Two university robotics groups want an untethered underwater vehicle for trying out control software, following cables by camera and working beside divers, in tanks and lakes. I think we can sell two a year. It has to reach 50 m, run two hours on a charge and make about 0.5 m/s ahead. It must also rise, sink, turn and move sideways while standing still in the water. It should stay level by itself, and float up if the power or the computers fail. A diver must be able to stop it by hand. Its camera has to see ahead, straight down and at least 50° to either side, with its own light, and the vehicle should sense walls all round.

It must be no wider than 0.9 m, for lab doors, no longer than 1.75 m, for a van, and no higher than 0.6 m. The lab hoist pulls at two points, 600 N each, so keep it under 122 kg. The groups build their electronics on 100 x 160 mm cards. We need room for at least twelve, counting the vehicle's own, and they change them daily, so opening it mustn't mean unplugging the outside cables. They already have nickel-cadmium packs and chargers, so use those: 25.2 V, 14 Ah, 636 x 129 x 43 mm, 8.4 kg each. Packs should come out for service without taking the vehicle apart.

I'd like the build cost under 40,000 euros, bought electronics included. We're an ordinary small marine equipment maker: general machining, sheet metal, welding, plastics and composites here or close by, with casting, moulding, forging, printing, coating and circuit board firms on call.

## Design

**What the depth and the doorway demand**

At 50 m the water presses with 1,000 × 9.81 × 50 = 0.49 MPa. The other loads are 600 N at each lifting point and a bump at 0.5 m/s. Two vehicles a year rule out dedicated casting and moulding tools; one simple forming plug can pay.

**Buoyancy high, batteries low**

1. Two dry hulls lie in tandem above, with one battery cylinder below. Each hull is 520 x 460 x 170 mm. Side by side they would be 920 mm wide, over the limit before any thruster is added. A single tube of 270 mm diameter and 1.7 m length would displace the same 97 litres, but it would put batteries and air on one axis, with little to right the vehicle.
2. The cylinder's axis is 108 mm above the floor and the hulls' seam is at 401 mm. The packs are too long for the hulls, and at that height their 17 kg would sit about 290 mm higher. Two 30 mm square stainless keel bars add weight at the bottom and take wear on the ground. Eleven 18 mm holes across each take off 1.3 kg in all, since solid bars would leave the vehicle no lift. No drive controls roll or pitch.
3. Two packs are needed. Four thrusters draw 8.4 A and the electronics 2.8 A, so one 14 Ah pack would last 1.25 h. One pack feeds the thrusters and the other the electronics, so motor loads do not pull down the computers' supply.

**Dry boxes that open every day**

4. The shells are 12 mm polycarbonate, formed over one plug that serves lids and lower shells alike. This serves the cost aim: glass laminate would need a lay-up and cure for each shell.
5. Three 6 mm aluminium bulkheads prop each hull, 116 mm apart. The strip between them sees 0.49 × 110² / (2 × 12²) = 21 MPa. Without them, the 350 x 290 mm flat would see about 0.38 × 0.49 × 290² / 12² = 109 MPa, beyond polycarbonate's yield. The end bays, with their rows of connector holes, and the lid's bending across its 0.5 mm gap to the bulkheads must still be worked out.
6. Aluminium seam rings carry a 5.33 mm O-ring in a 4.1 mm deep groove, a squeeze of 23%. At 50 m the water closes each lid with 0.49 × 213,000 mm² = 104 kN, over the area inside the O-ring. Eight M4 screws and two straps only hold it near the surface.
7. All cables enter the hulls through the lower shells' floors, so the lids lift off freely. The hulls hold 14 cards.

**A battery that slides out**

8. The cylinder is aluminium tube, 190 mm outside with a 5 mm wall. Its collapse pressure as a long tube is 2 × 69,000 × (5/185)³ / 0.89 = 3.1 MPa, six times the load. Turned seat rings are bonded into its ends, so only short pieces need an accurate 170 mm bore.
9. Each cap has two radial O-rings and three screws. The water pushes it onto its shoulder. An acetal tray carries both packs and the power board out through the tail.

**Moving without being under way**

10. Four identical ducted thrusters cover the motions. A side pair, 660 mm apart, gives surge and yaw. The heave thruster stands in the 220 mm gap between the hulls, and the sway thruster hangs just below that gap. Thrusters at the ends would add length and control pitch, which needs no control.
11. Each motor gives 0.3 N m at 1,300 rpm: 0.3 × 136 = 41 W, without gears. I estimate 22 N of thrust each, still to be tested. The side pair then turns the vehicle with at most 22 × 0.66 = 14.5 N m, since a reversed propeller gives less.
12. The shaft runs in three 608 bearings. Water pushes it inward with 0.49 × 49.8 mm² = 24 N, and thrust adds 22 N. A wave washer of 53 N holds against this 46 N.
13. Ducts and propellers are printed in nylon powder, which forms curved blades and struts without tools. Open ducts would let a diver's fingers reach the propellers. So bars with gaps of 6.3 mm are printed into each mouth, and a printed grille with gaps of 7.9 mm is screwed over each outlet, its outer face 20 mm from the blades. Barrels, tails and noses are turned aluminium with O-rings.

**An eye that turns**

14. The camera pans ±60° and tilts from 30° up to 90° down, with hard stops 2° beyond. A fixed camera would need the whole vehicle to turn, and could not look down while cruising ahead.
15. Pan and tilt use the same sealed 0.5 N m drive. Even with its weight 20 mm off the axis, a camera of about 0.7 kg needs only 0.7 × 9.81 × 0.02 = 0.14 N m. The remaining 0.36 N m is for seal and cable drag. A 1:1 belt keeps the tilt drive above the camera.

**A frame that is hoisted and bumped**

16. The side rails are folded 4 mm aluminium channels, 80 mm high. Lifting gives 600 × 348 × 392 / 740 = 111 N m in each. Through the lifting-eye holes that is about 13 MPa. A block under each eye takes the pull into the web.
17. Padded round corners and bow hoops are there for bumps. Whether they take 0.5 × 111 × 0.5² = 14 J, and more for the water carried along, is not worked out yet. Two zinc anodes help to protect the aluminium beside stainless parts, though zinc does little in fresh water, where magnesium ones must replace them.

**Stopping and surfacing**

18. A red switch on the starboard rail, or half a second without the computers' signal, drops the thruster relays. Leak probes raise an alarm, and the computers then drive the vehicle up.

**Making two a year**

- Shells: form over the plug, rout the edge, drill.
- Seam rings: cut from 20 mm plate, then routed for rib, groove and land.
- Rails, beams, thruster deck, card trays and yoke: laser-cut and folded, with bends of one thickness inside.
- Leg plates, blocks, cradles and bulkheads: laser- or waterjet-cut plate, with any cross holes drilled in jigs.
- Keels, lamp arms and cross beams: sawn stock, drilled. Guards, braces and corner bars: bent.
- Caps, thruster and drive housings, shafts, camera and lamp bodies: turned, with seats that must align bored in one chucking.
- Display case: milled. Gaskets and flat windows: laser-cut.
- Bought: motors, bearings, seals, connectors, rangers, lamps' bulbs and glass, camera module and most cards. Power, driver and interface boards go to a board firm.

**Putting it together**

1. Join keels and cradles; load, close and clamp the battery cylinder.
2. Add legs, cross beams, rails and corners.
3. Build the thrusters on the bench and mount them, heave and sway on their deck. Add braces, guards and the side, stern and downward rangers.
4. Bond the shells to their rings, bed the bulkheads, fit cards and connectors, and set the hulls on rubber mounts, with their lids on.
5. Add camera, display with the bow rangers, and lamps. Run cables under the hulls and along the legs, through slots that pass a 19 mm plug. Leave slack loops at the pan axis.
6. Lift the lids to test stop circuit and leak alarms dry, close them, then trim in a tank.

For battery service, unplug the tail cap's outside cables, open its vent, undo three screws, jack out the cap, unplug the tray and the leak probes, and draw the tray aft.

**Check against the brief**

- Size: met, 1,557 x 805 x 525 mm over guards, lamps and the top cable, against 1,750 x 900 x 600 mm.
- Mass: met at about 111 kg, summed below, with 11 kg to spare on the hoist.
- Depth 50 m: to be tested under pressure. Polycarbonate creeps, so this is for dives of hours, not for parking at depth.
- Two hours: missed at full thrust, where all four thrusters at their rating last 14 / 8.4 = 1.7 h. It is reached only while they average 7 A or less, and only if the groups' packs still hold their full 14 Ah, which must be checked. The controller must still be set to hold them to that average, which rules out full thrust on all four for a whole dive. With both lamps on, the electronics draw 7 A and last 2 h with no reserve, so the lamps must be off for part of such a dive.
- 0.5 m/s: to be tested. With 0.2 m² of frontal area and a drag coefficient of 1, drag is 25 N against 44 N. The grilles cover about a fifth of each opening; should they cost a third of the thrust, 29 N would be left, less what the propellers lose at speed, which has to be worked out.
- Moving while standing still: to be tested. The cylinder lies 69 mm below the heave duct and weakens upward thrust. The sway thruster also causes about 1 N m of yaw, which the side pair trims out.
- Staying level and floating up: to be tested. I estimate 112 litres displaced, so the vehicle must weigh about 111 kg as built. With solid keel bars the parts would come to 112 kg, about 1 kg too much. The trim cannot simply come off, since most of it sits at the stern to keep the vehicle level. So the holes in the keel bars, centred under the lifting eyes, take off 1.3 kg and only 0.2 litres. The parts as drawn come to about 32 (hulls with cards) + 31 (loaded cylinder) + 21 (keels, legs, guards, trim) + 8 (upper frame) + 7 (thrusters with grilles) + 9 (camera, lamps, display, sensors) + 3 (cables, fasteners) = 111 kg. That leaves about 1 kg of lift at the surface but, as the water squeezes the hulls, only about 0.5 kg at 50 m, so an error of 0.5% in either estimate could sink it there. There is no drop weight, so half a litre of leaked water would hold it down at 50 m once the power fails; the groups must be asked whether they need one. The vehicle must be weighed, with the camera lamp on once it has one, and what it has over about 111 kg must come off the keel bars before release, evenly along them so that it stays level.
- Diver's stop: met, by the red switch. All four ducts have grilles at both ends, too narrow for a diver's fingers, and the thrust must be measured with them on.
- Camera view: directions met, ±60° and straight down, though a guard rod crosses the picture at about 59° to either side. It must move unless the groups, not yet asked, can work with it.
- Light: met ahead only. The two lamps are fixed and do not follow the camera, so for views down and to the sides it is missed. A small lamp must ride on the camera; its load on both drives has to be worked out, and the fixed lamps must give up the current it draws and share a hull connector with it, as none is free. The model does not have this lamp yet.
- Sensing walls: eight rangers look ahead, aside, aft and down; to be tested.
- Cards: met, 14 in all. Six places hold the vehicle's own converters, motor drivers, interface board and attitude unit. The other eight are filled here with four transputer cards and the video, ranger, sensor and modem cards. Lids open with outside cables connected.
- Packs: met; their tray, 168 mm wide, comes out through the tail's 170 mm bore.
- Lifting: proof lift to be done at 1.5 × 600 = 900 N a point, off the lab hoist; the rail then sees 1.5 × 13 = 20 MPa, against about 190 MPa at yield.
- Cost: not costed, so the 40,000 euros are not shown to suffice; quotes and shop hours must be added up before release. The shared shell plug, folded frame and repeated thrusters and drives serve it.
- Other weak spots: a wave washer at the low end of its scatter gives 35 N, under the 46 N of item 12, and at peak torque that load rises to about 57 N. In both cases the rear pair of bearings must hold the rest, by its press fit on the shaft and the retaining compound round it; their hold against up to 57 − 35 = 22 N needs a sum before release. The tilt drive's two bearings stand close together for its belt pull, and their load needs one too.

design.py (build123d, millimetres) builds the pieces and their assembly, and ends with product, the parts list, where each made piece names the folder of its shop programs. Its other words: bodies: what moves as one, the first standing still; joins: how the copies of a body hold; joints: a tree, each at 0 in the pose drawn; couples: gears, screws, belts and cables; cables: drawn only; order: each copy with the way it comes from, and how far; show: about six seconds of the product at work; yearly: how many are made in a year; spec: the ratings, loads, sizes and flows of such a product; drives: what moves each axis; tools: tool points with their payload; balances: it walks, flies, swims or balances. Part 1 of 5:

FILE: design.py
"""Twin-Burger hovering underwater testbed. +x points aft, the floor is z = 0, the origin lies under the gap between the hulls."""
import math
from functools import cache

from build123d import *


HULL_X, SEAM_Z = 370, 401
HULL_L, HULL_W, HULL_R, HULL_WALL = 520, 460, 85, 12
FLAT_X, FLAT_Y = HULL_L / 2 - HULL_R, HULL_W / 2 - HULL_R
RING_T, RING_W, RING_H, UPSTAND_R, BOND_LINE = 8, 22, 20, 69, 2  # each seam ring stands up inside its shell, in a bed of elastic polyurethane
LAND_W = 6  # the shell's milled edge stands on this land of its ring, which sets the bed's thickness and the seam's height
SEAL_R, SEAL_CORD, SEAL_GROOVE_W, SEAL_GROOVE_D = 73.5, 5.33, 7, 4.1
EAR_AT, EAR_OUT, EAR_W = 145, 5, 11
MOUNT_X, MOUNT_H, MOUNT_D = 90, 15, 15
PLUG_X, PLUG_RISE, PLUG_D, PLUG_SEAT, PLUG_THREAD, GASKET_T = 116, 43, 48, 81, 20, 1.5
PORT_X, PORT_PITCH, PORT_COUNT = 140, 38, 7
PORT_D, PORT_TPI_PITCH, PORT_DRILL, PORT_CLEAR = 11.11, 1.27, 9.8, 11.4  # 7/16-20 UNF connector port
GAUGE_AT, GAUGE_D, GAUGE_PITCH, GAUGE_CLEAR = (163, 133), 13.16, 1.337, 13.5  # G1/4 port
HULL_STEM = 20  # fittings pass through the floor and take a nut inside
STRAP_W, STRAP_T, STRAP_OUTER_Y, STRAP_INNER_Y, STRAP_BOLT_Z, STRAP_END_Z = 25, 2, 25, 122, 325, 311
BUCKLE_RISE, BUCKLE_ARC, STRAP_SEWN, STRAP_LEAVE, STRAP_FREE = 28, 22, 22, 36, 45
FLUTES, FLUTE_D, FLUTE_R, FLUTE_Z, KNOB_H = 6, 14, 27, 7, 27
# Inside the hulls
RIB_PITCH, RIB_T, RIB_Y, RIB_WINDOWS, LID_GAP = 116, 6, 197, (70, 143), 0.5
RIB_BED, LIMBER_R, LIMBER_Y = 1.5, 6, (-140, 0, 140)  # resin under and over each bulkhead takes up the shells' scatter of 0.75 each
PROBE_X, PROBE_L, PROBE_W, PROBE_T = 163, 220, 14, 0.5  # a tape across each end of the floor is wet by 0.06 litres
TRAY_T, TRAY_L, TRAY_Z, TRAY_LEG, TRAY_SCREW_Z, TRAY_SCREW_Y = 2, 330, -48, 21, -62, (120, 96)
CARD_L, CARD_W, CARD_T, CARD_HOLE, CARD_HOLES, CARD_Y = 160, 100, 1.6, 3.2, (148, 86), 83  # Eurocard
POWER_PLUGS = {"upper pack": (60, 31), "thrusters": (60, 11), "lower pack": (60, -10), "computers": (60, -31), "stop": (-58, -40), "control": (-52, 40), "charger": (-17, -42)}
DRIVER_PLUGS = {"supply": (-60, 37), "link": (-71, -22), "motor 1": (19, 3), "hall 1": (6, -40), "motor 2": (66, 3), "hall 2": (53, -40)}
INTERFACE_PLUGS = {"supply": (-60, 37), "link": (-71, -22), "pan": (2, -40), "tilt": (24, -40), "lamp 1": (32, 32), "lamp 2": (54, 32), "display": (68, -20), "leak": (-20, -40), "stop": (42, -41)}
STANDOFF_H, STACK_H, TOP_STACK_H, FAN_HOLES = 10, 30, 15, 50

# Upper frame
SHEET, RAIL_Y, RAIL_Z, RAIL_H, RAIL_FLANGE = 4, 232, 338, 80, 28
RAIL_TOP, RAIL_BOTTOM, WEB_Y, FLANGE_HOLE_Y = RAIL_Z + RAIL_H / 2, RAIL_Z - RAIL_H / 2, RAIL_Y + SHEET, 249
END_X, MID_X = HULL_X + HULL_L / 2 + STRAP_T, HULL_X - HULL_L / 2 - STRAP_T
CORNER_R, CORNER_D, CORNER_TAIL, CORNER_BOLT, PAD_D = 100, 20, 44, 28, 44
CORNER_Y, BOW_CORNER_X, STERN_CORNER_X = WEB_Y + CORNER_D / 2 - CORNER_R, -(END_X + SHEET + CORNER_D / 2 - CORNER_R), 640
STERN_X = STERN_CORNER_X + CORNER_R - CORNER_D / 2 - SHEET
SADDLE_PITCH, SADDLE_L, SADDLE_H, SADDLE_NIP, SADDLE_PLAY, BLOCK_T = 21, 58, 26, 0.2, 0.06, 25
MEMBER_FLANGE, MEMBER_BOLT = 32, END_X - STERN_CORNER_X + CORNER_BOLT
SLOT_L, SLOT_W, SLOT_LIP, SLOT_X, SLOT_Y = 44, 21, 3.5, 92, 88  # a slot passes a cable's 19 plug, and then takes a split grommet
SLIT_W, STERN_PLUG_WAY_Y = 4.5, -30  # a slit lets a potted cable into its stem's hole from the side
SHELF_X, SHELF_Y = -706, 168
POST_X, SOUNDER_X = 60, -180  # the stop switch stands opposite the link transducer, and the sounder hangs under the starboard rail
EYE_X, EYE_SCREW_Z, EYE_STEM = -37, 10, 13  # DIN 580 M8 eyes over the centre of mass
DECK_Z, DECK_Y, DECK_BOLT_Y, DECK_HOLE = 303, (-75, 175), (-45, 155), 130
PINGER_AT, ANODE_AT, DECK_WAY_Y, DECK_WAY_D = (78, 34), (55, 130), 150, 24
BOW_SLOT, LOG_Y, LOG_LEAD_Z, GROMMET_D, STERN_ANODE_Y = (68, 332), 80, 332, 22, 42

# Legs, keel and braces
STATIONS, LEG_T, LEG_LEAN, LEG_FOOT_Y, LEG_W, LEG_KNEE_Z, LEG_TOP_Z = (-385, 355), 5, 27.5, 122, 50, 355, 385
LEG_FACE = BLOCK_T / 2 + LEG_T
FOOT_BOLTS, BEAM_BOLTS, BLOCK_BOLTS = ((118, 50), (136, 50), (146, 90)), (212, 246), ((276, 330), (283, 360))
BEAM, BEAM_WALL, BEAM_L, BEAM_SLEEVE_D, BLOCK_SCREW_Z = 25, 2, 524, 10, 18
BEAM_Z = RAIL_BOTTOM - BEAM / 2
BEAM_DRAIN_D, BEAM_DRAINS = 6, (-190, 0, 190)
KEEL, KEEL_Y, KEEL_X, KEEL_SCREW_Y, KEEL_SINK = 30, 107, (-482, 385), 104, 13.5
KEEL_HOLE_D, KEEL_HOLES = 18, [EYE_X + 26 * k for k in range(-5, 6)]  # they lighten the bars under the centre of mass, so that the vehicle stays level
BRACE_D, BRACE_WALL, BRACE_FLAT, BRACE_END, BRACE_R, FLAT_HOLE = 10, 1, 40, 76, 30, 10
BRACE_FOOT_X, BRACE_RUN, BRACE_Z, SPACER_H = (-335, 322), 410, (20, 318), 14
GUARD_D, GUARD_FLAT, GUARD_FOOT_X, GUARD_TOE, GUARD_R = 10, 24, -470, 12, (25, 50)
GUARD_KNEE, GUARD_HEEL, GUARD_BROW, GUARD_TOP = 58, (293, 4), 314, 218
TRIM_L, TRIM_H, TRIM_T, TRIM_X, TRIM_BOLTS, TRIM_Z, STERN_TRIMS = 200, 24, 5, 230, 90, 14, 5  # level in fresh water; 10 N light at the surface and 5 N at 50 m

# Battery cylinder
CYL_D, CYL_BORE, CYL_Z, CYL_X, CYL_SEAT, CYL_SPIGOT = 190, 180, 108, (-490, 390), 170, 40  # caps seat in 170 H8
SEAT_RING_L, SEAT_LAP, SEAT_BOND = 44, 25, 0.15  # the seats are turned in rings that are bonded into the tube
RELIEF_D, RELIEF_L, LEAD_IN_L = 173, 12, 6  # the O-rings, 171.5 across, pass the screw holes unsqueezed
CAP_SCREW, CAP_GROOVES, NOSE_CAP_L, TAIL_CAP_L, CAP_PORT_R = 7, (21, 30), 90, 14, 56
CAP_HOLLOW, CAP_FLOOR, NOSE_RECESS, JACK_R = 146, 8, 180, 90.5
CAP_PLAY = 0.08  # caps and seats are of one alloy: with a cap drawn to one side, its rings keep 18 % of squeeze in warm and cold water
LINER_T, LINER_W, CLAMP_T, CLAMP_GAP, CLAMP_EAR, CLAMP_SCREW_Y = 2, 20, 10, 4, 14, 114
GUIDE_H, GUIDE_T, GUIDE_L, GUIDE_X, GUIDE_SLOT, GUIDE_FLOOR, GUIDE_STOP, GUIDE_FLARE = 16, 12, 700, (-380, -420), 6.6, 5, 12, (24, 13.6)
SHELF_T, SHELF_W, SHELF_X_ENDS, TONGUE_W, HAND_HOLE = 6, 168, (-532, 389), 120, (24, 90)
CELL_D, CELL_L, PACK_X, TIE_X, POWER_X = 43, 91, 12, (-220, 12, 244), -404  # 21 M-size cells a pack
PACK_L, PACK_Z = 7 * CELL_L - 1, (SHELF_T + CELL_D) / 2
STOP_T, STOP_W, STOP_H, STOP_CROWN, STOP_PLAY, STOP_SCREW_Y, STOP_WAY_D = 12, 128, 32, (64, 45), 0.5, 48, 24
STOP_X = [PACK_X + s * (PACK_L / 2 + STOP_PLAY + STOP_T / 2) for s in (-1, 1)]
SKID_DROP, SKID_PLAY, SKID_ARCH = 62, 1, (80, 13)
TRAY_PLUG_X, TRAY_PLUG_Z, TRAY_PLUG_W, TRAY_PLUG_H, TRAY_PLUG_SCREWS = STOP_X[1], CYL_Z + SHELF_T / 2 + STOP_CROWN[1], 16, 22, 48
BILGE_X, BILGE_L, BILGE_ARC, BILGE_PLUG_AT, BILGE_PLUG_H = (-402, 302), 30, 9, (40, -30), 14  # a probe at each end of the tube's floor is wet by 0.01 litres

# Thrusters: z runs from the duct's trailing edge to the nose
MAIN_Y, MAIN_Z, STAY_X, STAY_T, STAY_W, STAY_BOLT_Z, STAY_LEAN = 330, 250, 237, 3, 16, 357, 45
SWAY_X, SWAY_Z, SWAY_STAY_Y, SWAY_STAY_Z, SWAY_STAY_LEAN = -84, 236, 10, 318, 22  # the sway motor lies ahead of the heave duct's mouth
HEAVE_STAY_T, HEAVE_STAY_H, HEAVE_STAY_TURN = 4, 105, 10
DUCT_D, DUCT_BORE, DUCT_L, LUG_Z, LUG_BOLTS, PROP_D, PROP_PITCH = 125, 112, 64, 35, (96, 116), 109, 95
GRILLE_BAR, GRILLE_T, GRILLE_H, GRILLE_HUB, GRILLE_MOUTH_Z, GRILLE_EAR_R, GRILLE_EAR_D = 1.6, 4, 6, 10, 56.5, 60.3, 7.6  # the ears pass the deck's hole
MOTOR_D, TAIL_D, TAIL_Z, BARREL_Z, NOSE_TOP, COLLAR_SCREW_Z, FILL_Z = 56, 44, 36, (78, 182), 202, 70, 187.5
SPIGOT_L, MOTOR_THREAD, STATOR_D, STATOR_Z, BEARING_Z, HUB_Z = 16, 50, 46, (99, 151), (52, 59, 156), (10, 34)
PIN_Z, CLIP_BOLT, LEAD_R, NOSE_WALL, FILL_SPOT = 31.5, 42, 16.5, 11, 8.5
SHOULDER_GAP, SPOT_DEPTH, GLAND_SPOT = 0.3, 1, 13  # a spigot that stops on a plate stays short of its shoulder; seals on round walls sit on spot faces
BARREL_BORE, BARREL_SCREW_HOLE, NOSE_BORE, SPIGOT_SCREW, SPIGOT_RELIEF, PIN_SINK = 48, 3.2, 30, 4, 0.8, 4
SEAT_608, SEAT_688, JOURNAL, STATOR_SEAT = 22.02, 15.99, 8.004, 45.93  # the 608 bearings have C3 clearance, k5 journals and sliding H7 seats; the 688 have N7 seats; the stator is shrunk in
WAVE_D, WAVE_BORE, WAVE_T, WAVE_FITTED, WAVE_FREE = 21.6, 16, 0.3, 1.6, 2.8  # 53 N as fitted, and 35 to 60 N over the scatter of bearing widths and shoulders
SEAL_TRACK, DRIVE_JOURNAL = 7.96, 7.98  # the bearings slide over these without touching the seals' tracks

# Camera and its two drives: a drive's z runs from its back to its shaft
PAN_X, TILT_Z, TILT_POSE, BELT_CENTRES = -660, 82.5, 25, 77.5
DRIVE_D, DRIVE_JOINT, DRIVE_L, DRIVE_SHAFT_L, DRIVE_BORE, DRIVE_SCREWS, DRIVE_GLAND_Z, DRIVE_GLAND_ANGLE = 46, 46, 94, 110, 38, 38, 12, 45
DIMPLE_D, DIMPLE_R, PLATE_PIN_R, PLATE_PIN_ANGLE, PLATE_PIN_HOLE = 4.1, 17.9, 16.4, 225, 2.05
PLATE_Z, GEARMOTOR_SCREWS, DRIVE_BEARING_Z, CAN_FLOOR, MOTOR_SINK = 62, 17, (79, 84), 6, 6.8
HUB_H, HUB_SCREW_R, HUB_SET_Z, SLEEVE_D, SLEEVE_H, SLEEVE_GAP, SLEEVE_DRAIN_D = 12, 11, 4, 52, 75, 0.35, 8
YOKE_Y, YOKE_W, BELT_TAKE_UP = 61, 50, 1.5
PAN_RANGE, TILT_UP, TILT_DOWN, OVERRUN = 60, 30, 90, 2  # the hard stops lie this far beyond the controller's ranges
PAN_STOP_Z, PAN_NOTCH_W, PAN_NOTCH_DEPTH, TILT_STOP_R, TILT_STOP_D, TILT_STOP_L = 35, 6, 7, 21, 5, 40
TRUNNION_END, BUSH_END, BUSH_D, BUSH_FLANGE, BUSH_SCREWS, END_PLAY = 59, 51, 14, 4, 22, 0.5
YOKE_Z = RAIL_BOTTOM - DRIVE_L - 1 - HUB_H
PULLEY_Y, PULLEY_PITCH_D, PULLEY_L = 34, 23.87, 16  # T2.5, 30 teeth
CAMERA_D, CAMERA_BORE, CAMERA_BACK, CAMERA_FRONT, CAMERA_THREAD, CAMERA_GLAND_Z = 66, 40, -38, 38, 58, -22
CCD_FRONT, LOCK_THREAD, LOCK_T, LOCK_BORE, LOCK_PIN_R, SOCKET = 16, 42, 6, 31, 18, (10, 6, 5)  # a screwed ring holds the camera module; module and display panels have a socket behind

# Lamps, display and rangers
LAMP_Y, LAMP_Z, LAMP_BACK_X, LAMP_D, LAMP_L, LAMP_THREAD, LAMP_FRONT, GLASS_T = 360, 117, -302, 85, 183, 78, 193, 5
GLASS_D, DOME_R, DOME_H, BULB_D, LAMP_BORES = 75, 30, 38, 64, (61, 44)
ARM, ARM_Y = 20, (107, 378)
ARM_X, ARM_Z = STATIONS[0] + LEG_FACE + ARM / 2, FOOT_BOLTS[0][1]
SEAT_L, SEAT_W, SEAT_H, SEAT_DROP, SEAT_SLOT, SEAT_AXIS = 50, 40, 30, 10, ARM + 0.4, LAMP_Z - ARM_Z - ARM / 2
CASE_L, CASE_H, CASE_T, CASE_X, CASE_SCREW_Y = 250, 66, 28, -670, 67
PANEL_PITCH, PANEL_W, PANEL_H, PANEL_DEPTH, FACE_SCREWS, WINDOW_T, FACE_T = 46, 40, 34, 5, (33.5, 54), 5, 2
PANEL_LAP = 2  # the gasket reaches so far over the sides of each pocket, and holds its panel down
CASE_Z, CARRIER_T = RAIL_BOTTOM + SHEET + CASE_H / 2, 3
RANGER_D, RANGER_L, RANGER_Z, RANGER_AHEAD, RANGER_SLANT, RANGER_SIDE, STALK_L = 34, 48, 403, (-722, 72), (-702, 107), (-426, 358), 34
STALK_W, STALK_WEB, STALK_BOLT = 22, 18, 34

PITCH = {3: 0.5, 4: 0.7, 5: 0.8, 6: 1, 8: 1.25, 10: 1.5}
CLEAR = {3: 3.4, 4: 4.5, 5: 5.5, 6: 6.6, 8: 9, 10: 11}
X, Y, Z = Vector(1, 0, 0), Vector(0, 1, 0), Vector(0, 0, 1)
SIDES = (-1, 1)
BASE = (Align.CENTER, Align.CENTER, Align.MIN)


# ---------------------------------------------------------------- sketches and features

def sin(angle):
    return math.sin(math.radians(angle))


def cos(angle):
    return math.cos(math.radians(angle))


def outline(points):
    """A face through (x, y) or (x, y, corner); a positive corner is a radius, a negative one a chamfer."""
    ends = []
    for k, (x, y, *corner) in enumerate(points):
        here = Vector(x, y)
        back, on = ((Vector(*points[i % len(points)][:2]) - here).normalized() for i in (k - 1, k + 1))
        size, half = corner[0] if corner else 0, math.radians(back.get_angle(on)) / 2
        cut = size / math.tan(half) if size > 0 else -size
        crown = here + (back + on).normalized() * (size / math.sin(half) - size) if size > 0 else None
        ends.append((here + back * cut, crown, here + on * cut))
    edges = []
    for (start, crown, end), following in zip(ends, ends[1:] + ends[:1]):
        if (end - start).length > 1e-6:
            edges.append(Edge.make_three_point_arc(start, crown, end) if crown else Edge.make_line(start, end))
        if (following[0] - end).length > 1e-6:
            edges.append(Edge.make_line(end, following[0]))
    face = Face(Wire(edges))
    return face if face.normal_at().Z > 0 else -face


def section(points):
    """Half the section of a round piece, as (radius, z), ready to revolve about z."""
    return Plane.XZ * outline(points)


def mirrored(points):
    """A symmetric outline from its +x half."""
    return [*points, *((-x, *rest) for x, *rest in reversed(points))]


def channel(width, leg, t):
    """A folded U: its back lies on y = 0 and its legs rise along +y. The inside radius is one thickness."""
    return outline(mirrored([(width / 2, 0, 2 * t), (width / 2, leg), (width / 2 - t, leg), (width / 2 - t, t, t)]))


def flange(origin, out, width, height, t, corner=3):
    """A tab folded up from a sheet whose underside holds origin. origin lies in the tab's outer face, which looks along out."""
    across = Z.cross(out)
    bend = Plane(Vector(origin) - across * width / 2, out, -across) * outline([(-2 * t, 0), (0, 0, 2 * t), (0, height), (-t, height), (-t, t, t), (-2 * t, t)])
    tab = Solid.extrude(bend, across * width)
    return tab.fillet(corner, tab.edges().group_by(Axis.Z)[-1].sort_by(SortBy.LENGTH)[:2])


def spigot(z, way, thread):
    """A screwed spigot for a mouth at z: pilot, groove for a 2 mm O-ring, relief, and a thread of 1 mm pitch."""
    pilot, r = thread / 2 + 0.45, thread / 2
    steps = [(pilot, 0), (pilot, 2), (pilot - 1.5, 2), (pilot - 1.5, 4.65), (pilot, 4.65), (pilot, 7), (r - 0.8, 7), (r - 0.8, 9), (r, 9), (r, SPIGOT_L, -0.7)]
    return [(radius, z + way * depth, *corner) for radius, depth, *corner in steps]


def socket(z, way, thread):
    """The mouth that takes a spigot: lead-in, seal bore, thread and relief."""
    r = thread / 2
    steps = [(r + 1, 0), (r + 0.5, 1.5), (r + 0.5, 8), (r, 8), (r, SPIGOT_L), (r + 0.3, SPIGOT_L), (r + 0.3, SPIGOT_L + 2)]
    return [(radius, z + way * depth) for radius, depth in steps]


def plain_spigot(z, way, bore):
    """A spigot that is pushed in without turning, so that no lead is wrung: a collar for three radial screws, then a groove for a 2 mm O-ring."""
    fit, collar, root = bore / 2 - 0.04, bore / 2 + SPIGOT_RELIEF - 0.04, bore / 2 - 1.5
    steps = [(collar, -SHOULDER_GAP), (collar, 7.5, -0.3), (fit, 7.5), (fit, 11), (root, 11), (root, 13.65), (fit, 13.65), (fit, SPIGOT_L, -0.5)]
    return [(radius, z + way * depth, *corner) for radius, depth, *corner in steps]


def plain_socket(z, way, bore):
    """Its mouth: the screw holes lie in a relief that the O-ring passes freely, and the lead-in is behind them."""
    relief = bore / 2 + SPIGOT_RELIEF
    return [(radius, z + way * depth, *corner) for radius, depth, *corner in ((relief, 0, -0.3), (relief, 8), (bore / 2, 10.2))]


def thread(male, d, pitch, z0, z1, x=0, y=0):
    return {"male": male, "d": d, "pitch": pitch, "from": [x, y, z0], "to": [x, y, z1]}


class Tapped(BasePartObject):
    """A blind tapped hole along -z; the tap drill runs two pitches deeper."""

    def __init__(self, d, depth, mode=Mode.SUBTRACT):
        down = Plane((0, 0, 0), z_dir=-Z)
        hole = Solid.make_cylinder(d / 2, depth, down) + Solid.make_cylinder(round(d - PITCH[d], 1) / 2, depth + 2 * PITCH[d], down)
        super().__init__(part=hole, mode=mode)


class Bore(BasePartObject):
    """A round hole along -z that starts a little above its mouth."""

    def __init__(self, d, depth, above=1, mode=Mode.SUBTRACT):
        super().__init__(part=Solid.make_cylinder(d / 2, depth + above, Plane((0, 0, above), z_dir=-Z)), mode=mode)


class Keyhole(BasePartObject):
    """A stem's hole along -z, with a slit for its cable along +x."""

    def __init__(self, d, depth, slit, mode=Mode.SUBTRACT):
        hole = Solid.make_cylinder(d / 2, depth + 1, Plane((0, 0, 1), z_dir=-Z)) + Solid.make_box(slit, SLIT_W, depth + 1, Plane((0, -SLIT_W / 2, -depth)))
        super().__init__(part=hole, mode=mode)


def at(point, up=Z, along=None):
    """A place: the piece's origin at point, its z along up, its x along along."""
    up = Vector(up).normalized()
    along = along or (X if abs(up.X) < 0.9 else Y)
    return Plane(Vector(point), along - up * along.dot(up), up).location


def radial(r, z, angle=0):
    way = Vector(cos(angle), sin(angle), 0)
    return at(way * r + Z * z, way, Z)


def leg_edge(z, inset=0):
    """The y of a leg's slanting outer edge at height z, or of a line inset from it."""
    return LEG_FOOT_Y + z * sin(LEG_LEAN) / cos(LEG_LEAN) - inset / cos(LEG_LEAN)


def turned(points):
    """A plain round body, for the parts that are bought."""
    with BuildPart() as part:
        revolve(section(points), Axis.Z)
    return part.part


def sleeve(outer, inner, length, z=0):
    return turned([(inner / 2, z), (outer / 2, z), (outer / 2, z + length), (inner / 2, z + length)])


# ---------------------------------------------------------------- hulls: origin at the middle of the seam

def hull_plan(r):
    return outline([(sx * (FLAT_X + r), sy * (FLAT_Y + r), r) for sx, sy in ((1, 1), (-1, 1), (-1, -1), (1, -1))])


@cache
def hull_body(r):
    """The upper half of a rounded box with edge radius r, carried on 10 below the seam."""
    with BuildPart() as part:
        extrude(Pos(0, 0, -10) * hull_plan(r), r + 10)
        fillet(part.edges().group_by(Axis.Z)[-1], r - 0.01)
    return part.part


def shell_blank():
    with BuildPart() as part:
        add(hull_body(HULL_R))
        add(hull_body(HULL_R - HULL_WALL), mode=Mode.SUBTRACT)
        split(bisect_by=Plane.XY.offset(RING_T + BOND_LINE))
    return part.part


PLUG_WAY = Vector(0, -cos(PLUG_RISE), sin(PLUG_RISE))
PLUG_SEATS = [at(Vector(s * PLUG_X, -FLAT_Y, 0) + PLUG_WAY * PLUG_SEAT, PLUG_WAY) for s in SIDES]
PORTS = [(s * PORT_X, (k - PORT_COUNT // 2) * PORT_PITCH) for s in SIDES for k in range(PORT_COUNT)]
EARS = [(sx * EAR_AT, sy * (HULL_W / 2 + EAR_OUT)) for sx in SIDES for sy in SIDES] + [(sx * (HULL_L / 2 + EAR_OUT), sy * EAR_AT) for sx in SIDES for sy in SIDES]
MOUNTS = [(sx * MOUNT_X, sy * FLANGE_HOLE_Y) for sx in SIDES for sy in SIDES]


def make_lid():
    with BuildPart() as part:
        add(shell_blank())
        with Locations(*PLUG_SEATS):
            Bore(PLUG_D + 2, 0, above=8)  # spot face
            Bore(PLUG_THREAD, HULL_WALL)
    return part.part


def make_lower_shell():
    """Drawn bottom up, as it lies on its tool."""
    with BuildPart() as part:
        add(shell_blank())
        with Locations(*[(x, y, HULL_R) for x, y in PORTS]):
            Bore(PORT_CLEAR, HULL_WALL + 1)
        with Locations((*GAUGE_AT, HULL_R)):
            Bore(GAUGE_CLEAR, HULL_WALL + 1)
    return part.part


def ring_sketch(lugs):
    with BuildSketch() as sketch:
        add(hull_plan(HULL_R))
        for (x, y), width in lugs:
            with Locations(Location((x, y), 90 if abs(y) > HULL_W / 2 else 0) * Pos(-math.copysign(15, y if abs(y) > HULL_W / 2 else x), 0)):
                SlotCenterToCenter(30, width)
        add(hull_plan(HULL_R - RING_W), mode=Mode.SUBTRACT)
    return sketch.sketch


def upstand_sketch():
    """The rib that centres a shell and stiffens its ring between the lid screws."""
    return hull_plan(UPSTAND_R) - hull_plan(HULL_R - RING_W)


def land_sketch():
    return hull_plan(HULL_R) - hull_plan(HULL_R - LAND_W)


LID_LUGS = [(ear, EAR_W) for ear in EARS]
SHELL_LUGS = LID_LUGS + [(mount, MOUNT_D + 1) for mount in MOUNTS]


def make_lid_ring():
    with BuildPart() as part:
        extrude(ring_sketch(LID_LUGS), RING_T)
        extrude(upstand_sketch(), RING_H)
        extrude(land_sketch(), RING_T + BOND_LINE)
        with Locations(*[(x, y, RING_T) for x, y in EARS]):
            Bore(CLEAR[4], RING_T)
    return part.part


def make_shell_bond():
    """The cured polyurethane between the ring's land and its rib, and round the rib. It shears by 15 % when shell and ring cool by 25 K."""
    with BuildPart() as part:
        add(hull_body(HULL_R - HULL_WALL))
        split(bisect_by=Plane.XY.offset(RING_H), keep=Keep.BOTTOM)
        extrude(hull_plan(HULL_R - LAND_W), RING_T + BOND_LINE)
        split(bisect_by=Plane.XY.offset(RING_T))
        extrude(hull_plan(UPSTAND_R), RING_H, mode=Mode.SUBTRACT)
    return part.part


def make_shell_ring():
    with BuildPart() as part:
        extrude(ring_sketch(SHELL_LUGS), -RING_T)
        extrude(upstand_sketch(), -RING_H)
        extrude(land_sketch(), -RING_T - BOND_LINE)
        extrude(hull_plan(SEAL_R + SEAL_GROOVE_W / 2) - hull_plan(SEAL_R - SEAL_GROOVE_W / 2), -SEAL_GROOVE_D, mode=Mode.SUBTRACT)
        with Locations(*EARS):
            Bore(4, RING_T)
        with Locations(*MOUNTS):
            Bore(5, RING_T)
    return part.part


def make_hull_seal():
    path = (Pos(0, 0, SEAL_CORD / 2 - SEAL_GROOVE_D) * hull_plan(SEAL_R)).outer_wire()
    with BuildPart() as part:
        with BuildSketch(Plane(path @ 0, z_dir=path % 0)):
            Circle(SEAL_CORD / 2)
        sweep(path=path)
    return part.part


ROOM_R = HULL_R - HULL_WALL
LIMBERS = [(y, -ROOM_R) for y in LIMBER_Y]


def rib_sketch(inset):
    """The hull's inside section as far as a bulkhead reaches, so much smaller all round. It ends LID_GAP lower under the lid, and clears the lid's plugs."""
    with BuildSketch() as sketch:
        SlotCenterToCenter(2 * FLAT_Y, 2 * (ROOM_R - inset))
        with Locations((0, -LID_GAP)):
            SlotCenterToCenter(2 * FLAT_Y, 2 * (ROOM_R - inset), mode=Mode.INTERSECT)
        Rectangle(2 * RIB_Y, 2 * ROOM_R, mode=Mode.INTERSECT)
        with Locations(*[(s * (FLAT_Y + ROOM_R * cos(PLUG_RISE)), ROOM_R * sin(PLUG_RISE)) for s in SIDES]):
            Circle(PLUG_THREAD / 2 + 4, mode=Mode.SUBTRACT)
        with Locations(*LIMBERS):
            Circle(LIMBER_R + inset, mode=Mode.SUBTRACT)
    return sketch.sketch


def rib_resin(side):
    with BuildPart() as part:
        extrude((rib_sketch(0) - rib_sketch(RIB_BED)).faces().sort_by(Axis.Y)[-(side > 0)], RIB_T / 2, both=True)
    return part.part


def make_bulkhead_bed():
    """The cured resin that a bulkhead is set in, whatever the formed floor's shape. Waxed half-round rods keep the three limber holes open."""
    return rib_resin(-1)


def make_bulkhead_cap():
    """Cast on the bulkhead with the lid screwed down ring on ring, under a wax sheet as thick as LID_GAP. So the gap is that of the wax, and each lid is marked for its hull."""
    return rib_resin(1)


def make_bulkhead():
    """Props lid and floor against the water."""
    with BuildPart() as part:
        with BuildSketch():
            add(rib_sketch(RIB_BED))
            Circle(27, mode=Mode.SUBTRACT)
            with Locations(*[(s * x, 4) for s in SIDES for x in RIB_WINDOWS]):
                RectangleRounded(58, 82, 16, mode=Mode.SUBTRACT)
        extrude(amount=RIB_T / 2, both=True)
        with Locations(*[(s * x, TRAY_SCREW_Z, RIB_T / 2) for s in SIDES for x in TRAY_SCREW_Y], *[(s * FAN_HOLES / 2, s * FAN_HOLES / 2, RIB_T / 2) for s in SIDES]):
            Bore(4, RIB_T)
    return part.part


CARD_POSTS = [(sx * CARD_HOLES[0] / 2, sy * CARD_HOLES[1] / 2) for sx in SIDES for sy in SIDES]
TRAY_W = RIB_PITCH - RIB_T


def make_card_tray():
    """Its top is z = 0."""
    with BuildPart() as part:
        extrude(Plane((0, 0, 0), X, Y) * channel(TRAY_W, TRAY_LEG, TRAY_T), TRAY_L / 2, both=True)
        with Locations(*[(y, s * CARD_Y + x) for s in SIDES for x, y in CARD_POSTS]):
            Bore(4.2, TRAY_T)
        with Locations(*[(0, s * CARD_Y) for s in SIDES]):
            Bore(50, TRAY_T)
        with Locations(*[at((side * TRAY_W / 2, s * y, TRAY_SCREW_Z - TRAY_Z), X * side) for side, y in zip(SIDES, TRAY_SCREW_Y) for s in SIDES]):
            Bore(CLEAR[4], TRAY_T)
    return part.part


def make_card():
    """A bare Eurocard: the power, driver and interface boards."""
    with BuildPart() as part:
        with BuildSketch():
            Rectangle(CARD_L, CARD_W)
            with Locations(*CARD_POSTS):
                Circle(CARD_HOLE / 2, mode=Mode.SUBTRACT)
        extrude(amount=CARD_T)
    return part.part


make_power_board = make_driver_board = make_interface_board = make_card


FLUTE_SPOTS = [(FLUTE_R * cos(360 * k / FLUTES), FLUTE_R * sin(360 * k / FLUTES)) for k in range(FLUTES)]


def make_lid_knob():
    """Closes a port of the fore lid, and is turned by hand on a greased gasket."""
    with BuildPart() as part:
        revolve(section([(0, -10), (PLUG_THREAD / 2, -10, -1), (PLUG_THREAD / 2, -1), (PLUG_THREAD / 2 - 1.1, -1), (PLUG_THREAD / 2 - 1.1, 2), (PLUG_D / 2, 2, -0.5), (PLUG_D / 2, KNOB_H, 5), (0, KNOB_H)]), Axis.Z)
        with Locations(*[(x, y, KNOB_H) for x, y in FLUTE_SPOTS]):
            Bore(FLUTE_D, KNOB_H - FLUTE_Z)
    return part.part


def make_lid_plug():
    """Closes a port of the aft lid, and is turned by a pin spanner."""
    with BuildPart() as part:
        revolve(section([(0, -10), (PLUG_THREAD / 2, -10, -1), (PLUG_THREAD / 2, -1), (PLUG_THREAD / 2 - 1.1, -1), (PLUG_THREAD / 2 - 1.1, 2), (PLUG_D / 2, 2, -0.5), (PLUG_D / 2, 8, 1.5), (0, 8)]), Axis.Z)
        with Locations(*[(s * 15, 0, 8) for s in SIDES]):
            Bore(3.5, 3)
    return part.part


def make_plug_gasket():
    with BuildPart() as part:
        with BuildSketch():
            Circle(PLUG_D / 2 - 4)
            Circle(PLUG_THREAD / 2 + 0.5, mode=Mode.SUBTRACT)
        extrude(amount=GASKET_T)
    return part.part


def strap_y(x):
    """The straps fan out from a hull's outer end (-x) to its inner end."""
    return (STRAP_INNER_Y + STRAP_OUTER_Y) / 2 + x * (STRAP_INNER_Y - STRAP_OUTER_Y) / (HULL_L + STRAP_T)


def make_strap(side, fan):
    """The long length of a strap. It is bolted to the frame behind the hull; its free end is pulled through the buckle at the front."""
    end, foot, far = HULL_L / 2, STRAP_END_Z - SEAM_Z, HULL_L / 2 + STRAP_FREE

    def skin(r):
        tip = (-FLAT_X - r * cos(STRAP_LEAVE) - STRAP_FREE * sin(STRAP_LEAVE), r * sin(STRAP_LEAVE) - STRAP_FREE * cos(STRAP_LEAVE))
        return [(FLAT_X + r, foot), (FLAT_X + r, r, r), (-FLAT_X - r * math.tan(math.radians(90 - STRAP_LEAVE) / 2), r, r), tip]

    band = outline([(x, side * strap_y(fan * x) + s * STRAP_W / 2) for x, s in ((-far, -1), (far, -1), (far, 1), (-far, 1))])
    with BuildPart() as part:
        extrude(Plane.XZ * outline(skin(HULL_R + STRAP_T) + skin(HULL_R)[::-1]), HULL_W / 2, both=True)
        extrude(band, 2 * HULL_R, both=True, mode=Mode.INTERSECT)
        with Locations(at((end + STRAP_T, side * strap_y(fan * (end + STRAP_T / 2)), STRAP_BOLT_Z - SEAM_Z), X)):
            Bore(CLEAR[5], STRAP_T)
    return part.part


def make_left_strap():
    return make_strap(-1, 1)


def make_right_strap():
    return make_strap(1, 1)


def make_left_aft_strap():
    return make_strap(-1, -1)


def make_right_aft_strap():
    return make_strap(1, -1)


def make_buckle_strap():
    """The short length: bolted to the frame ahead of the hull, and sewn to the buckle."""
    def skin(r):
        return [(-FLAT_X - r, STRAP_END_Z - SEAM_Z), (-FLAT_X - r, r * math.tan(math.radians(STRAP_SEWN) / 2), r), (-FLAT_X - r * cos(STRAP_SEWN), r * sin(STRAP_SEWN))]

    with BuildPart() as part:
        extrude(Plane.XZ * outline(skin(HULL_R + STRAP_T) + skin(HULL_R)[::-1]), STRAP_W / 2, both=True)
        with Locations(at((-HULL_L / 2 - STRAP_T, 0, STRAP_BOLT_Z - SEAM_Z), -X)):
            Bore(CLEAR[5], STRAP_T)
    return part.part


def make_buckle():
    """Bought; z is the axis of the hull's edge. The short length is sewn to its lower bar, and its cam grips the long one."""
    half, web, roof, wall = BUCKLE_ARC / 2, HULL_R + STRAP_T, HULL_R + 7.6, 15.5
    with BuildPart() as part:
        revolve(Rot(0, 0, -half) * section([(HULL_R + 0.3, -18), (HULL_R + 10, -18, 2), (HULL_R + 10, 18, 2), (HULL_R + 0.3, 18), (HULL_R + 0.3, wall), (roof, wall), (roof, -wall), (HULL_R + 0.3, -wall)]), Axis.Z, BUCKLE_ARC)
        for turn, top in ((-half, web + 1.3), (half - 3, roof + 1)):
            revolve(Rot(0, 0, turn) * section([(web, -16), (top, -16), (top, 16), (web, 16)]), Axis.Z, 3)
    return part.part


# ---------------------------------------------------------------- upper frame

RAIL_SLOTS = [h * HULL_X + s * SLOT_X for h in SIDES for s in SIDES]
SADDLE_BOLTS = (-SADDLE_PITCH, 0, SADDLE_PITCH)
RAIL_SADDLES = (BOW_CORNER_X + CORNER_BOLT, STERN_CORNER_X - CORNER_BOLT)
BRACE_TOP_X = (BRACE_FOOT_X[0] + BRACE_RUN, BRACE_FOOT_X[1] - BRACE_RUN)
END_SADDLE_Y, END_BEAM_Y = CORNER_Y - CORNER_BOLT, CORNER_Y - 2


def make_side_rail():
    """The web lies on z = 0 and the flanges rise; the holes are symmetric in y, so that one piece serves both sides."""
    x0, x1 = BOW_CORNER_X + 2, STERN_CORNER_X - 2
    pairs = [(s * (MID_X + MEMBER_BOLT), SADDLE_PITCH, 5) for s in SIDES] + [(x, BLOCK_SCREW_Z, 6) for x in STATIONS] + [(x, RAIL_Z - BRACE_Z[1], 6) for x in BRACE_TOP_X]
    pairs += [(STAY_X, STAY_BOLT_Z - RAIL_Z, 5), (RANGER_SIDE[0], RANGER_SIDE[1] - STALK_BOLT - RAIL_Z, 6), (EYE_X, EYE_SCREW_Z, 6)]
    with BuildPart() as part:
        extrude(Plane.YZ.offset(x0) * channel(RAIL_H, RAIL_FLANGE, SHEET), x1 - x0)
        with BuildSketch():
            with Locations(*[(x, 0) for x in RAIL_SLOTS]):
                SlotOverall(SLOT_L, SLOT_W)
            with Locations(*[(x, y) for x in RAIL_SADDLES for y in SADDLE_BOLTS]):
                Circle(CLEAR[5] / 2)
            for x, y, d in pairs:
                with Locations((x, -y), (x, y)):
                    Circle(CLEAR[d] / 2)
        extrude(amount=SHEET, mode=Mode.SUBTRACT)
        for x, d in [(h * HULL_X + s * MOUNT_X, 5) for h in SIDES for s in SIDES] + [(EYE_X, 8)]:
            with Locations(*[at((x, s * RAIL_H / 2, FLANGE_HOLE_Y - RAIL_Y), Y * s) for s in SIDES]):
                Bore(CLEAR[d], SHEET)
        for x, d in ((POST_X, 8), (SOUNDER_X, 10)):
            with Locations(*[at((x, s * RAIL_H / 2, FLANGE_HOLE_Y - RAIL_Y), Y * s, Z) for s in SIDES]):
                Keyhole(CLEAR[d], SHEET, RAIL_FLANGE)
    return part.part


def make_cross_member():
    """The web's outer face is z = 0, x runs across the vehicle, y up."""
    with BuildPart() as part:
        extrude(Plane.XZ * channel(2 * RAIL_Y, MEMBER_FLANGE + SHEET, SHEET), RAIL_H / 2, both=True)
        with BuildSketch():
            with Locations(*[(s * SLOT_Y, 12) for s in SIDES]):
                SlotOverall(SLOT_L, SLOT_W)
            with Locations(*[(s * y, STRAP_BOLT_Z - RAIL_Z) for s in SIDES for y in (STRAP_OUTER_Y, STRAP_INNER_Y)], *[(s * SWAY_STAY_Y, SWAY_STAY_Z - RAIL_Z) for s in SIDES]):
                Circle(CLEAR[5] / 2)
            with Locations(*[(s * y, 0) for s in SIDES for y in DECK_BOLT_Y]):
                Circle(CLEAR[6] / 2)
        extrude(amount=SHEET, mode=Mode.SUBTRACT)
        with Locations(*[at((s * RAIL_Y, y, SHEET + MEMBER_BOLT), X * s) for s in SIDES for y in (-SADDLE_PITCH, SADDLE_PITCH)]):
            Bore(CLEAR[5], SHEET)
        with Locations(*[at((s * RAIL_Y, 0, SHEET + MEMBER_BOLT), X * s) for s in SIDES]):
            Bore(CLEAR[5], SHEET)
    return part.part


GUARD_WAY = Vector(-cos(GUARD_TOE), sin(GUARD_TOE), 0)
GUARD_TOP_AT = (GUARD_FOOT_X + GUARD_WAY.X * GUARD_TOP, KEEL_Y + GUARD_WAY.Y * GUARD_TOP)
CASE_SCREW_X = CASE_X - CASE_T / 2


def make_bow_beam():
    """A shelf for display, guards and pan drive, with the web folded up behind it. Drawn in the vehicle's x and y; its underside is z = 0."""
    root = -END_X - 2 * SHEET
    with BuildPart() as part:
        extrude(outline([(root, -END_BEAM_Y), (root, END_BEAM_Y), (root - 12, END_BEAM_Y), (root - 30, SHELF_Y, 8), (SHELF_X, SHELF_Y, 10), (SHELF_X, -SHELF_Y, 10), (root - 30, -SHELF_Y, 8), (root - 12, -END_BEAM_Y)]), SHEET)
        add(flange((-END_X, 0, 0), X, 2 * END_BEAM_Y, RAIL_H, SHEET))
        with Locations(*[(PAN_X, s * DRIVE_SCREWS / 2, SHEET) for s in SIDES], *[(CASE_SCREW_X, s * CASE_SCREW_Y, SHEET) for s in SIDES]):
            Bore(CLEAR[4], SHEET)
        with Locations(*[(GUARD_TOP_AT[0], s * GUARD_TOP_AT[1], SHEET) for s in SIDES]):
            Bore(CLEAR[6], SHEET)
        with Locations(*[at((-END_X, s * END_SADDLE_Y, RAIL_H / 2 + z), X) for s in SIDES for z in SADDLE_BOLTS], *[at((-END_X, s * STRAP_OUTER_Y, STRAP_BOLT_Z - RAIL_BOTTOM), X) for s in SIDES]):
            Bore(CLEAR[5], SHEET)
        with BuildSketch(Plane.YZ.offset(-END_X)):
            with Locations(*[(s * BOW_SLOT[0], BOW_SLOT[1] - RAIL_BOTTOM) for s in SIDES]):
                SlotOverall(SLOT_L, SLOT_W)
        extrude(amount=-SHEET, mode=Mode.SUBTRACT)
    return part.part


def make_stern_beam():
    """The web lies on z = 0, x runs across the vehicle, y up."""
    with BuildPart() as part:
        extrude(Plane.YZ * channel(RAIL_H, RAIL_FLANGE, SHEET), END_BEAM_Y, both=True)
        with Locations(*[(s * END_SADDLE_Y, y, SHEET) for s in SIDES for y in SADDLE_BOLTS]):
            Bore(CLEAR[5], SHEET)
        with Locations(at((0, 0, SHEET), Z, -X)):
            Keyhole(CLEAR[10], SHEET, -STERN_PLUG_WAY_Y)
        with Locations((STERN_PLUG_WAY_Y, 0, SHEET)):
            Bore(GROMMET_D, SHEET)
        with Locations((STERN_ANODE_Y, 0, SHEET)):
            Bore(CLEAR[6], SHEET)
        with Locations(*[(s * LOG_Y, LOG_LEAD_Z - RAIL_Z, SHEET) for s in SIDES]):
            Bore(GROMMET_D, SHEET)
        with Locations(*[at((s * LOG_Y, -RAIL_H / 2, FLANGE_HOLE_Y - RAIL_Y), -Y, Z) for s in SIDES]):
            Keyhole(CLEAR[8], SHEET, RAIL_FLANGE)
        with Locations(*[at((s * TRIM_BOLTS / 2, RAIL_H / 2, FLANGE_HOLE_Y - RAIL_Y), Y) for s in SIDES]):
            Bore(CLEAR[6], SHEET)
    return part.part


def make_corner_bar():
    """A quarter turn about z, from the +x axis to the +y axis, with a straight tail at each end."""
    with BuildPart() as part:
        with BuildLine():
            Line((CORNER_R, -CORNER_TAIL), (CORNER_R, 0))
            CenterArc((0, 0), CORNER_R, 0, 90)
            Line((0, CORNER_R), (-CORNER_TAIL, CORNER_R))
        with BuildSketch(Plane.XZ.offset(CORNER_TAIL)):
            with Locations((CORNER_R, 0)):
                Circle(CORNER_D / 2)
        sweep()
        with Locations(at((CORNER_R + CORNER_D / 2, -CORNER_BOLT, 0), X), at((-CORNER_BOLT, CORNER_R + CORNER_D / 2, 0), Y)):
            Bore(CLEAR[5], CORNER_D + 1)
    return part.part


def make_corner_pad():
    """Solid, so that it keeps its volume at depth."""
    with BuildPart() as part:
        with BuildSketch(Plane.XZ):
            with Locations((CORNER_R, 0)):
                Circle(PAD_D / 2)
                Circle(CORNER_D / 2, mode=Mode.SUBTRACT)
        revolve(axis=Axis.Z, revolution_arc=90)
    return part.part


def make_corner_saddle():
    """Clamps a corner bar's tail on a web at y = 0: its groove is shallower than the bar, so that it bears on the bar before its feet land."""
    half, mouth = SADDLE_L / 2, (CORNER_D + SADDLE_PLAY) / 2
    with BuildPart() as part:
        extrude(outline(mirrored([(half, SADDLE_H, 3), (half, SADDLE_NIP), (mouth, SADDLE_NIP), (mouth, CORNER_D, mouth)])), BLOCK_T / 2, both=True)
        with Locations(*[at((x, SADDLE_H, 0), Y) for x in SADDLE_BOLTS]):
            Bore(CLEAR[5], SADDLE_H)
    return part.part


SWAY_FACE_Y = DECK_Y[0] - 10.5


def make_thruster_deck():
    """Carries the heave and sway thrusters between the hulls."""
    face, rise, tab = MID_X - SHEET, RAIL_Z - DECK_Z, 34
    edge, root = face - 2 * SHEET, SWAY_FACE_Y + 2 * SHEET
    with BuildPart() as part:
        extrude(outline([(edge, DECK_Y[0], 5), (edge, DECK_Y[1] + 8, 5), (-edge, DECK_Y[1] + 8, 5), (-edge, root), (tab - edge, root), (tab - edge, DECK_Y[0])]), SHEET)
        add([flange((s * face, y, 0), X * s, tab, rise + 14, SHEET) for s in SIDES for y in DECK_BOLT_Y])
        add(flange((tab / 2 - edge, SWAY_FACE_Y, 0), -Y, tab, SWAY_Z + LUG_BOLTS[1] + 12 - DECK_Z, SHEET))
        for d, places in ((DECK_HOLE, [(0, 0)]), (CLEAR[6], [(0, r) for r in LUG_BOLTS] + [ANODE_AT]), (CLEAR[8], [PINGER_AT]), (DECK_WAY_D, [(0, DECK_WAY_Y)])):
            with Locations(*[(x, y, SHEET) for x, y in places]):
                Bore(d, SHEET)
        with Locations(*[at((s * face, y, rise), X * s) for s in SIDES for y in DECK_BOLT_Y], *[at((SWAY_X, SWAY_FACE_Y, SWAY_Z + r - DECK_Z), -Y) for r in LUG_BOLTS]):
            Bore(CLEAR[6], SHEET)
    return part.part


# ---------------------------------------------------------------- legs: flat pieces are drawn with x for the vehicle's y, and y for its z

LUG_HOLES = [(MAIN_Y - r, MAIN_Z) for r in LUG_BOLTS]

CRADLE_R, CRADLE_TOP = CYL_D / 2 + LINER_T, CYL_Z - CLAMP_GAP / 2


def make_leg_plate():
    notch, toe, under = RAIL_Y + RAIL_FLANGE + 1, KEEL_Y + KEEL / 2 + 1, RAIL_BOTTOM - 1
    with BuildPart() as part:
        extrude(outline([(leg_edge(KEEL + 1, LEG_W) + 8, KEEL + 1), (toe, KEEL + 1), (toe, 16), (leg_edge(16), 16), (leg_edge(LEG_KNEE_Z), LEG_KNEE_Z, 30), (leg_edge(LEG_KNEE_Z) - 6, LEG_TOP_Z, 14),
                         (notch, LEG_TOP_Z, 6), (notch, under, 1), (leg_edge(255, LEG_W), under, 5), (leg_edge(255, LEG_W), 255, 30), (leg_edge(KEEL + 16, LEG_W), KEEL + 16, 10)]), LEG_T / 2, both=True)
        with Locations(*[(y, z, LEG_T / 2) for y, z in (*FOOT_BOLTS, *BLOCK_BOLTS, *LUG_HOLES, *[(y, BEAM_Z) for y in BEAM_BOLTS])]):
            Bore(CLEAR[6], LEG_T)
    return part.part


def make_leg_block():
    """Fills the side rail and ties a pair of leg plates to it."""
    low, high = RAIL_Z - 30, RAIL_Z + 32
    with BuildPart() as part:
        extrude(outline([(WEB_Y, low, -2), (leg_edge(low, 3), low, 3), (leg_edge(LEG_KNEE_Z, 3), LEG_KNEE_Z, 20), (leg_edge(LEG_KNEE_Z) - 7, high, 4), (WEB_Y, high, -2)]), BLOCK_T / 2, both=True)
        with Locations(*[(y, z, BLOCK_T / 2) for y, z in BLOCK_BOLTS]):
            Bore(CLEAR[6], BLOCK_T)
        with Locations(*[at((WEB_Y, RAIL_Z + s * BLOCK_SCREW_Z, 0), -X) for s in SIDES]):
            Tapped(6, 15)
    return part.part


def make_lifting_block():
    """Lies under the rail's top flange, and takes the eye's pull into the web."""
    low, high, out = RAIL_Z - 2 * EYE_SCREW_Z, RAIL_TOP - SHEET, RAIL_Y + RAIL_FLANGE
    with BuildPart() as part:
        extrude(outline([(WEB_Y, low, -2), (out, low, 6), (out, high, -1), (WEB_Y, high, -3)]), BLOCK_T / 2, both=True)
        with Locations(*[at((WEB_Y, RAIL_Z + s * EYE_SCREW_Z, 0), -X) for s in SIDES]):
            Tapped(6, 15)
        with Locations(at((FLANGE_HOLE_Y, high, 0), Y)):
            Tapped(8, 12)
    return part.part


def make_beam_sleeve():
    """Keeps a leg bolt from crushing the cross beam."""
    with BuildPart() as part:
        revolve(section([(CLEAR[6] / 2, 0), (BEAM_SLEEVE_D / 2, 0, -0.3), (BEAM_SLEEVE_D / 2, BEAM, -0.3), (CLEAR[6] / 2, BEAM)]), Axis.Z)
    return part.part


def make_cross_beam():
    """Floods and drains through its holes, so that no air is left in it to shrink at depth."""
    with BuildPart() as part:
        with BuildSketch(Plane.XZ):
            RectangleRounded(BEAM, BEAM, BEAM_WALL + 0.5)
            RectangleRounded(BEAM - 2 * BEAM_WALL, BEAM - 2 * BEAM_WALL, 0.5, mode=Mode.SUBTRACT)
        extrude(amount=BEAM_L / 2, both=True)
        with Locations(*[at((BEAM / 2, s * y, 0), X) for s in SIDES for y in BEAM_BOLTS]):
            Bore(BEAM_SLEEVE_D + 0.1, BEAM)
        with Locations(*[(0, y, BEAM / 2) for y in BEAM_DRAINS]):
            Bore(BEAM_DRAIN_D, BEAM)
    return part.part


def make_lamp_arm():
    with BuildPart() as part:
        with BuildSketch(Plane.XZ.offset(-ARM_Y[0])):
            Rectangle(ARM, ARM)
        extrude(amount=ARM_Y[0] - ARM_Y[1])
        with Locations(*[at((ARM / 2, y, 0), X) for y, z in FOOT_BOLTS[:2]]):
            Bore(CLEAR[6], ARM)
        with Locations((0, LAMP_Y, ARM / 2)):
            Bore(CLEAR[8], ARM)
    return part.part


def make_cradle():
    belly = KEEL_Y - KEEL / 2 - 1
    with BuildPart() as part:
        with BuildSketch():
            add(outline(mirrored([(belly, 0, 6), (belly, KEEL), (leg_edge(KEEL, 2), KEEL, 2), (leg_edge(CRADLE_TOP, 2), CRADLE_TOP, 3)])))
            with Locations((0, CYL_Z)):
                Circle(CRADLE_R, mode=Mode.SUBTRACT)
        extrude(amount=BLOCK_T / 2, both=True)
        with Locations(*[(s * y, z, BLOCK_T / 2) for s in SIDES for y, z in FOOT_BOLTS]):
            Bore(CLEAR[6], BLOCK_T)
        with Locations(*[at((s * CLAMP_SCREW_Y, CRADLE_TOP, 0), Y) for s in SIDES], *[at((s * KEEL_SCREW_Y, KEEL, 0), -Y) for s in SIDES]):
            Tapped(6, 15)
    return part.part


def make_cylinder_clamp():
    """Its origin is on the cylinder's axis; the gap under its ears lets the screws squeeze the liners."""
    with BuildPart() as part:
        with BuildSketch():
            Circle(CRADLE_R + CLAMP_T)
            with Locations((0, CLAMP_GAP / 2 + CLAMP_EAR / 2)):
                RectangleRounded(2 * CLAMP_SCREW_Y + 18, CLAMP_EAR, 1)
            Circle(CRADLE_R, mode=Mode.SUBTRACT)
            split(bisect_by=Plane.XZ.offset(-CLAMP_GAP / 2), keep=Keep.BOTTOM)
        extrude(amount=LINER_W / 2, both=True)
        with Locations(*[at((s * CLAMP_SCREW_Y, CLAMP_GAP / 2 + CLAMP_EAR, 0), Y) for s in SIDES]):
            Bore(CLEAR[6], CLAMP_EAR)
    return part.part


LINER_ARC = 170


def make_clamp_liner():
    with BuildPart() as part:
        with BuildSketch(Plane.XZ):
            with Locations((CYL_D / 2 + LINER_T / 2, 0)):
                Rectangle(LINER_T, LINER_W)
        revolve(axis=Axis.Z, revolution_arc=LINER_ARC)
    return part.part


def make_keel_bar(side):
    """Drawn in the vehicle's x and z, about its own middle in y."""
    with BuildPart() as part:
        with BuildSketch(Plane.YZ.offset(KEEL_X[0])):
            with Locations((0, KEEL / 2)):
                RectangleRounded(KEEL, KEEL, 2)
        extrude(amount=KEEL_X[1] - KEEL_X[0])
        with Locations(*[at((x, side * (KEEL_SCREW_Y - KEEL_Y), 0), -Z) for x in STATIONS]):
            CounterSinkHole(CLEAR[6] / 2, KEEL_SINK / 2, KEEL, 90)
        with Locations((GUARD_FOOT_X, 0, KEEL), *[at((x, side * KEEL / 2, BRACE_Z[0]), Y * side) for x in BRACE_FOOT_X]):
            Tapped(6, 17)
        with Locations(*[at((x, KEEL / 2, KEEL / 2), Y) for x in KEEL_HOLES]):
            Bore(KEEL_HOLE_D, KEEL)
        with Locations(*[at((TRIM_X + s * TRIM_BOLTS / 2, KEEL / 2, TRIM_Z), Y) for s in SIDES]):
            Bore(CLEAR[6], KEEL)
    return part.part


def make_left_keel():
    return make_keel_bar(-1)


def make_right_keel():
    return make_keel_bar(1)


def make_trim_weight():
    with BuildPart() as part:
        with BuildSketch():
            RectangleRounded(TRIM_L, TRIM_H, 4)
        extrude(amount=TRIM_T)
        with Locations(*[(s * TRIM_BOLTS / 2, 0, TRIM_T) for s in SIDES]):
            Bore(CLEAR[6], TRIM_T)
    return part.part
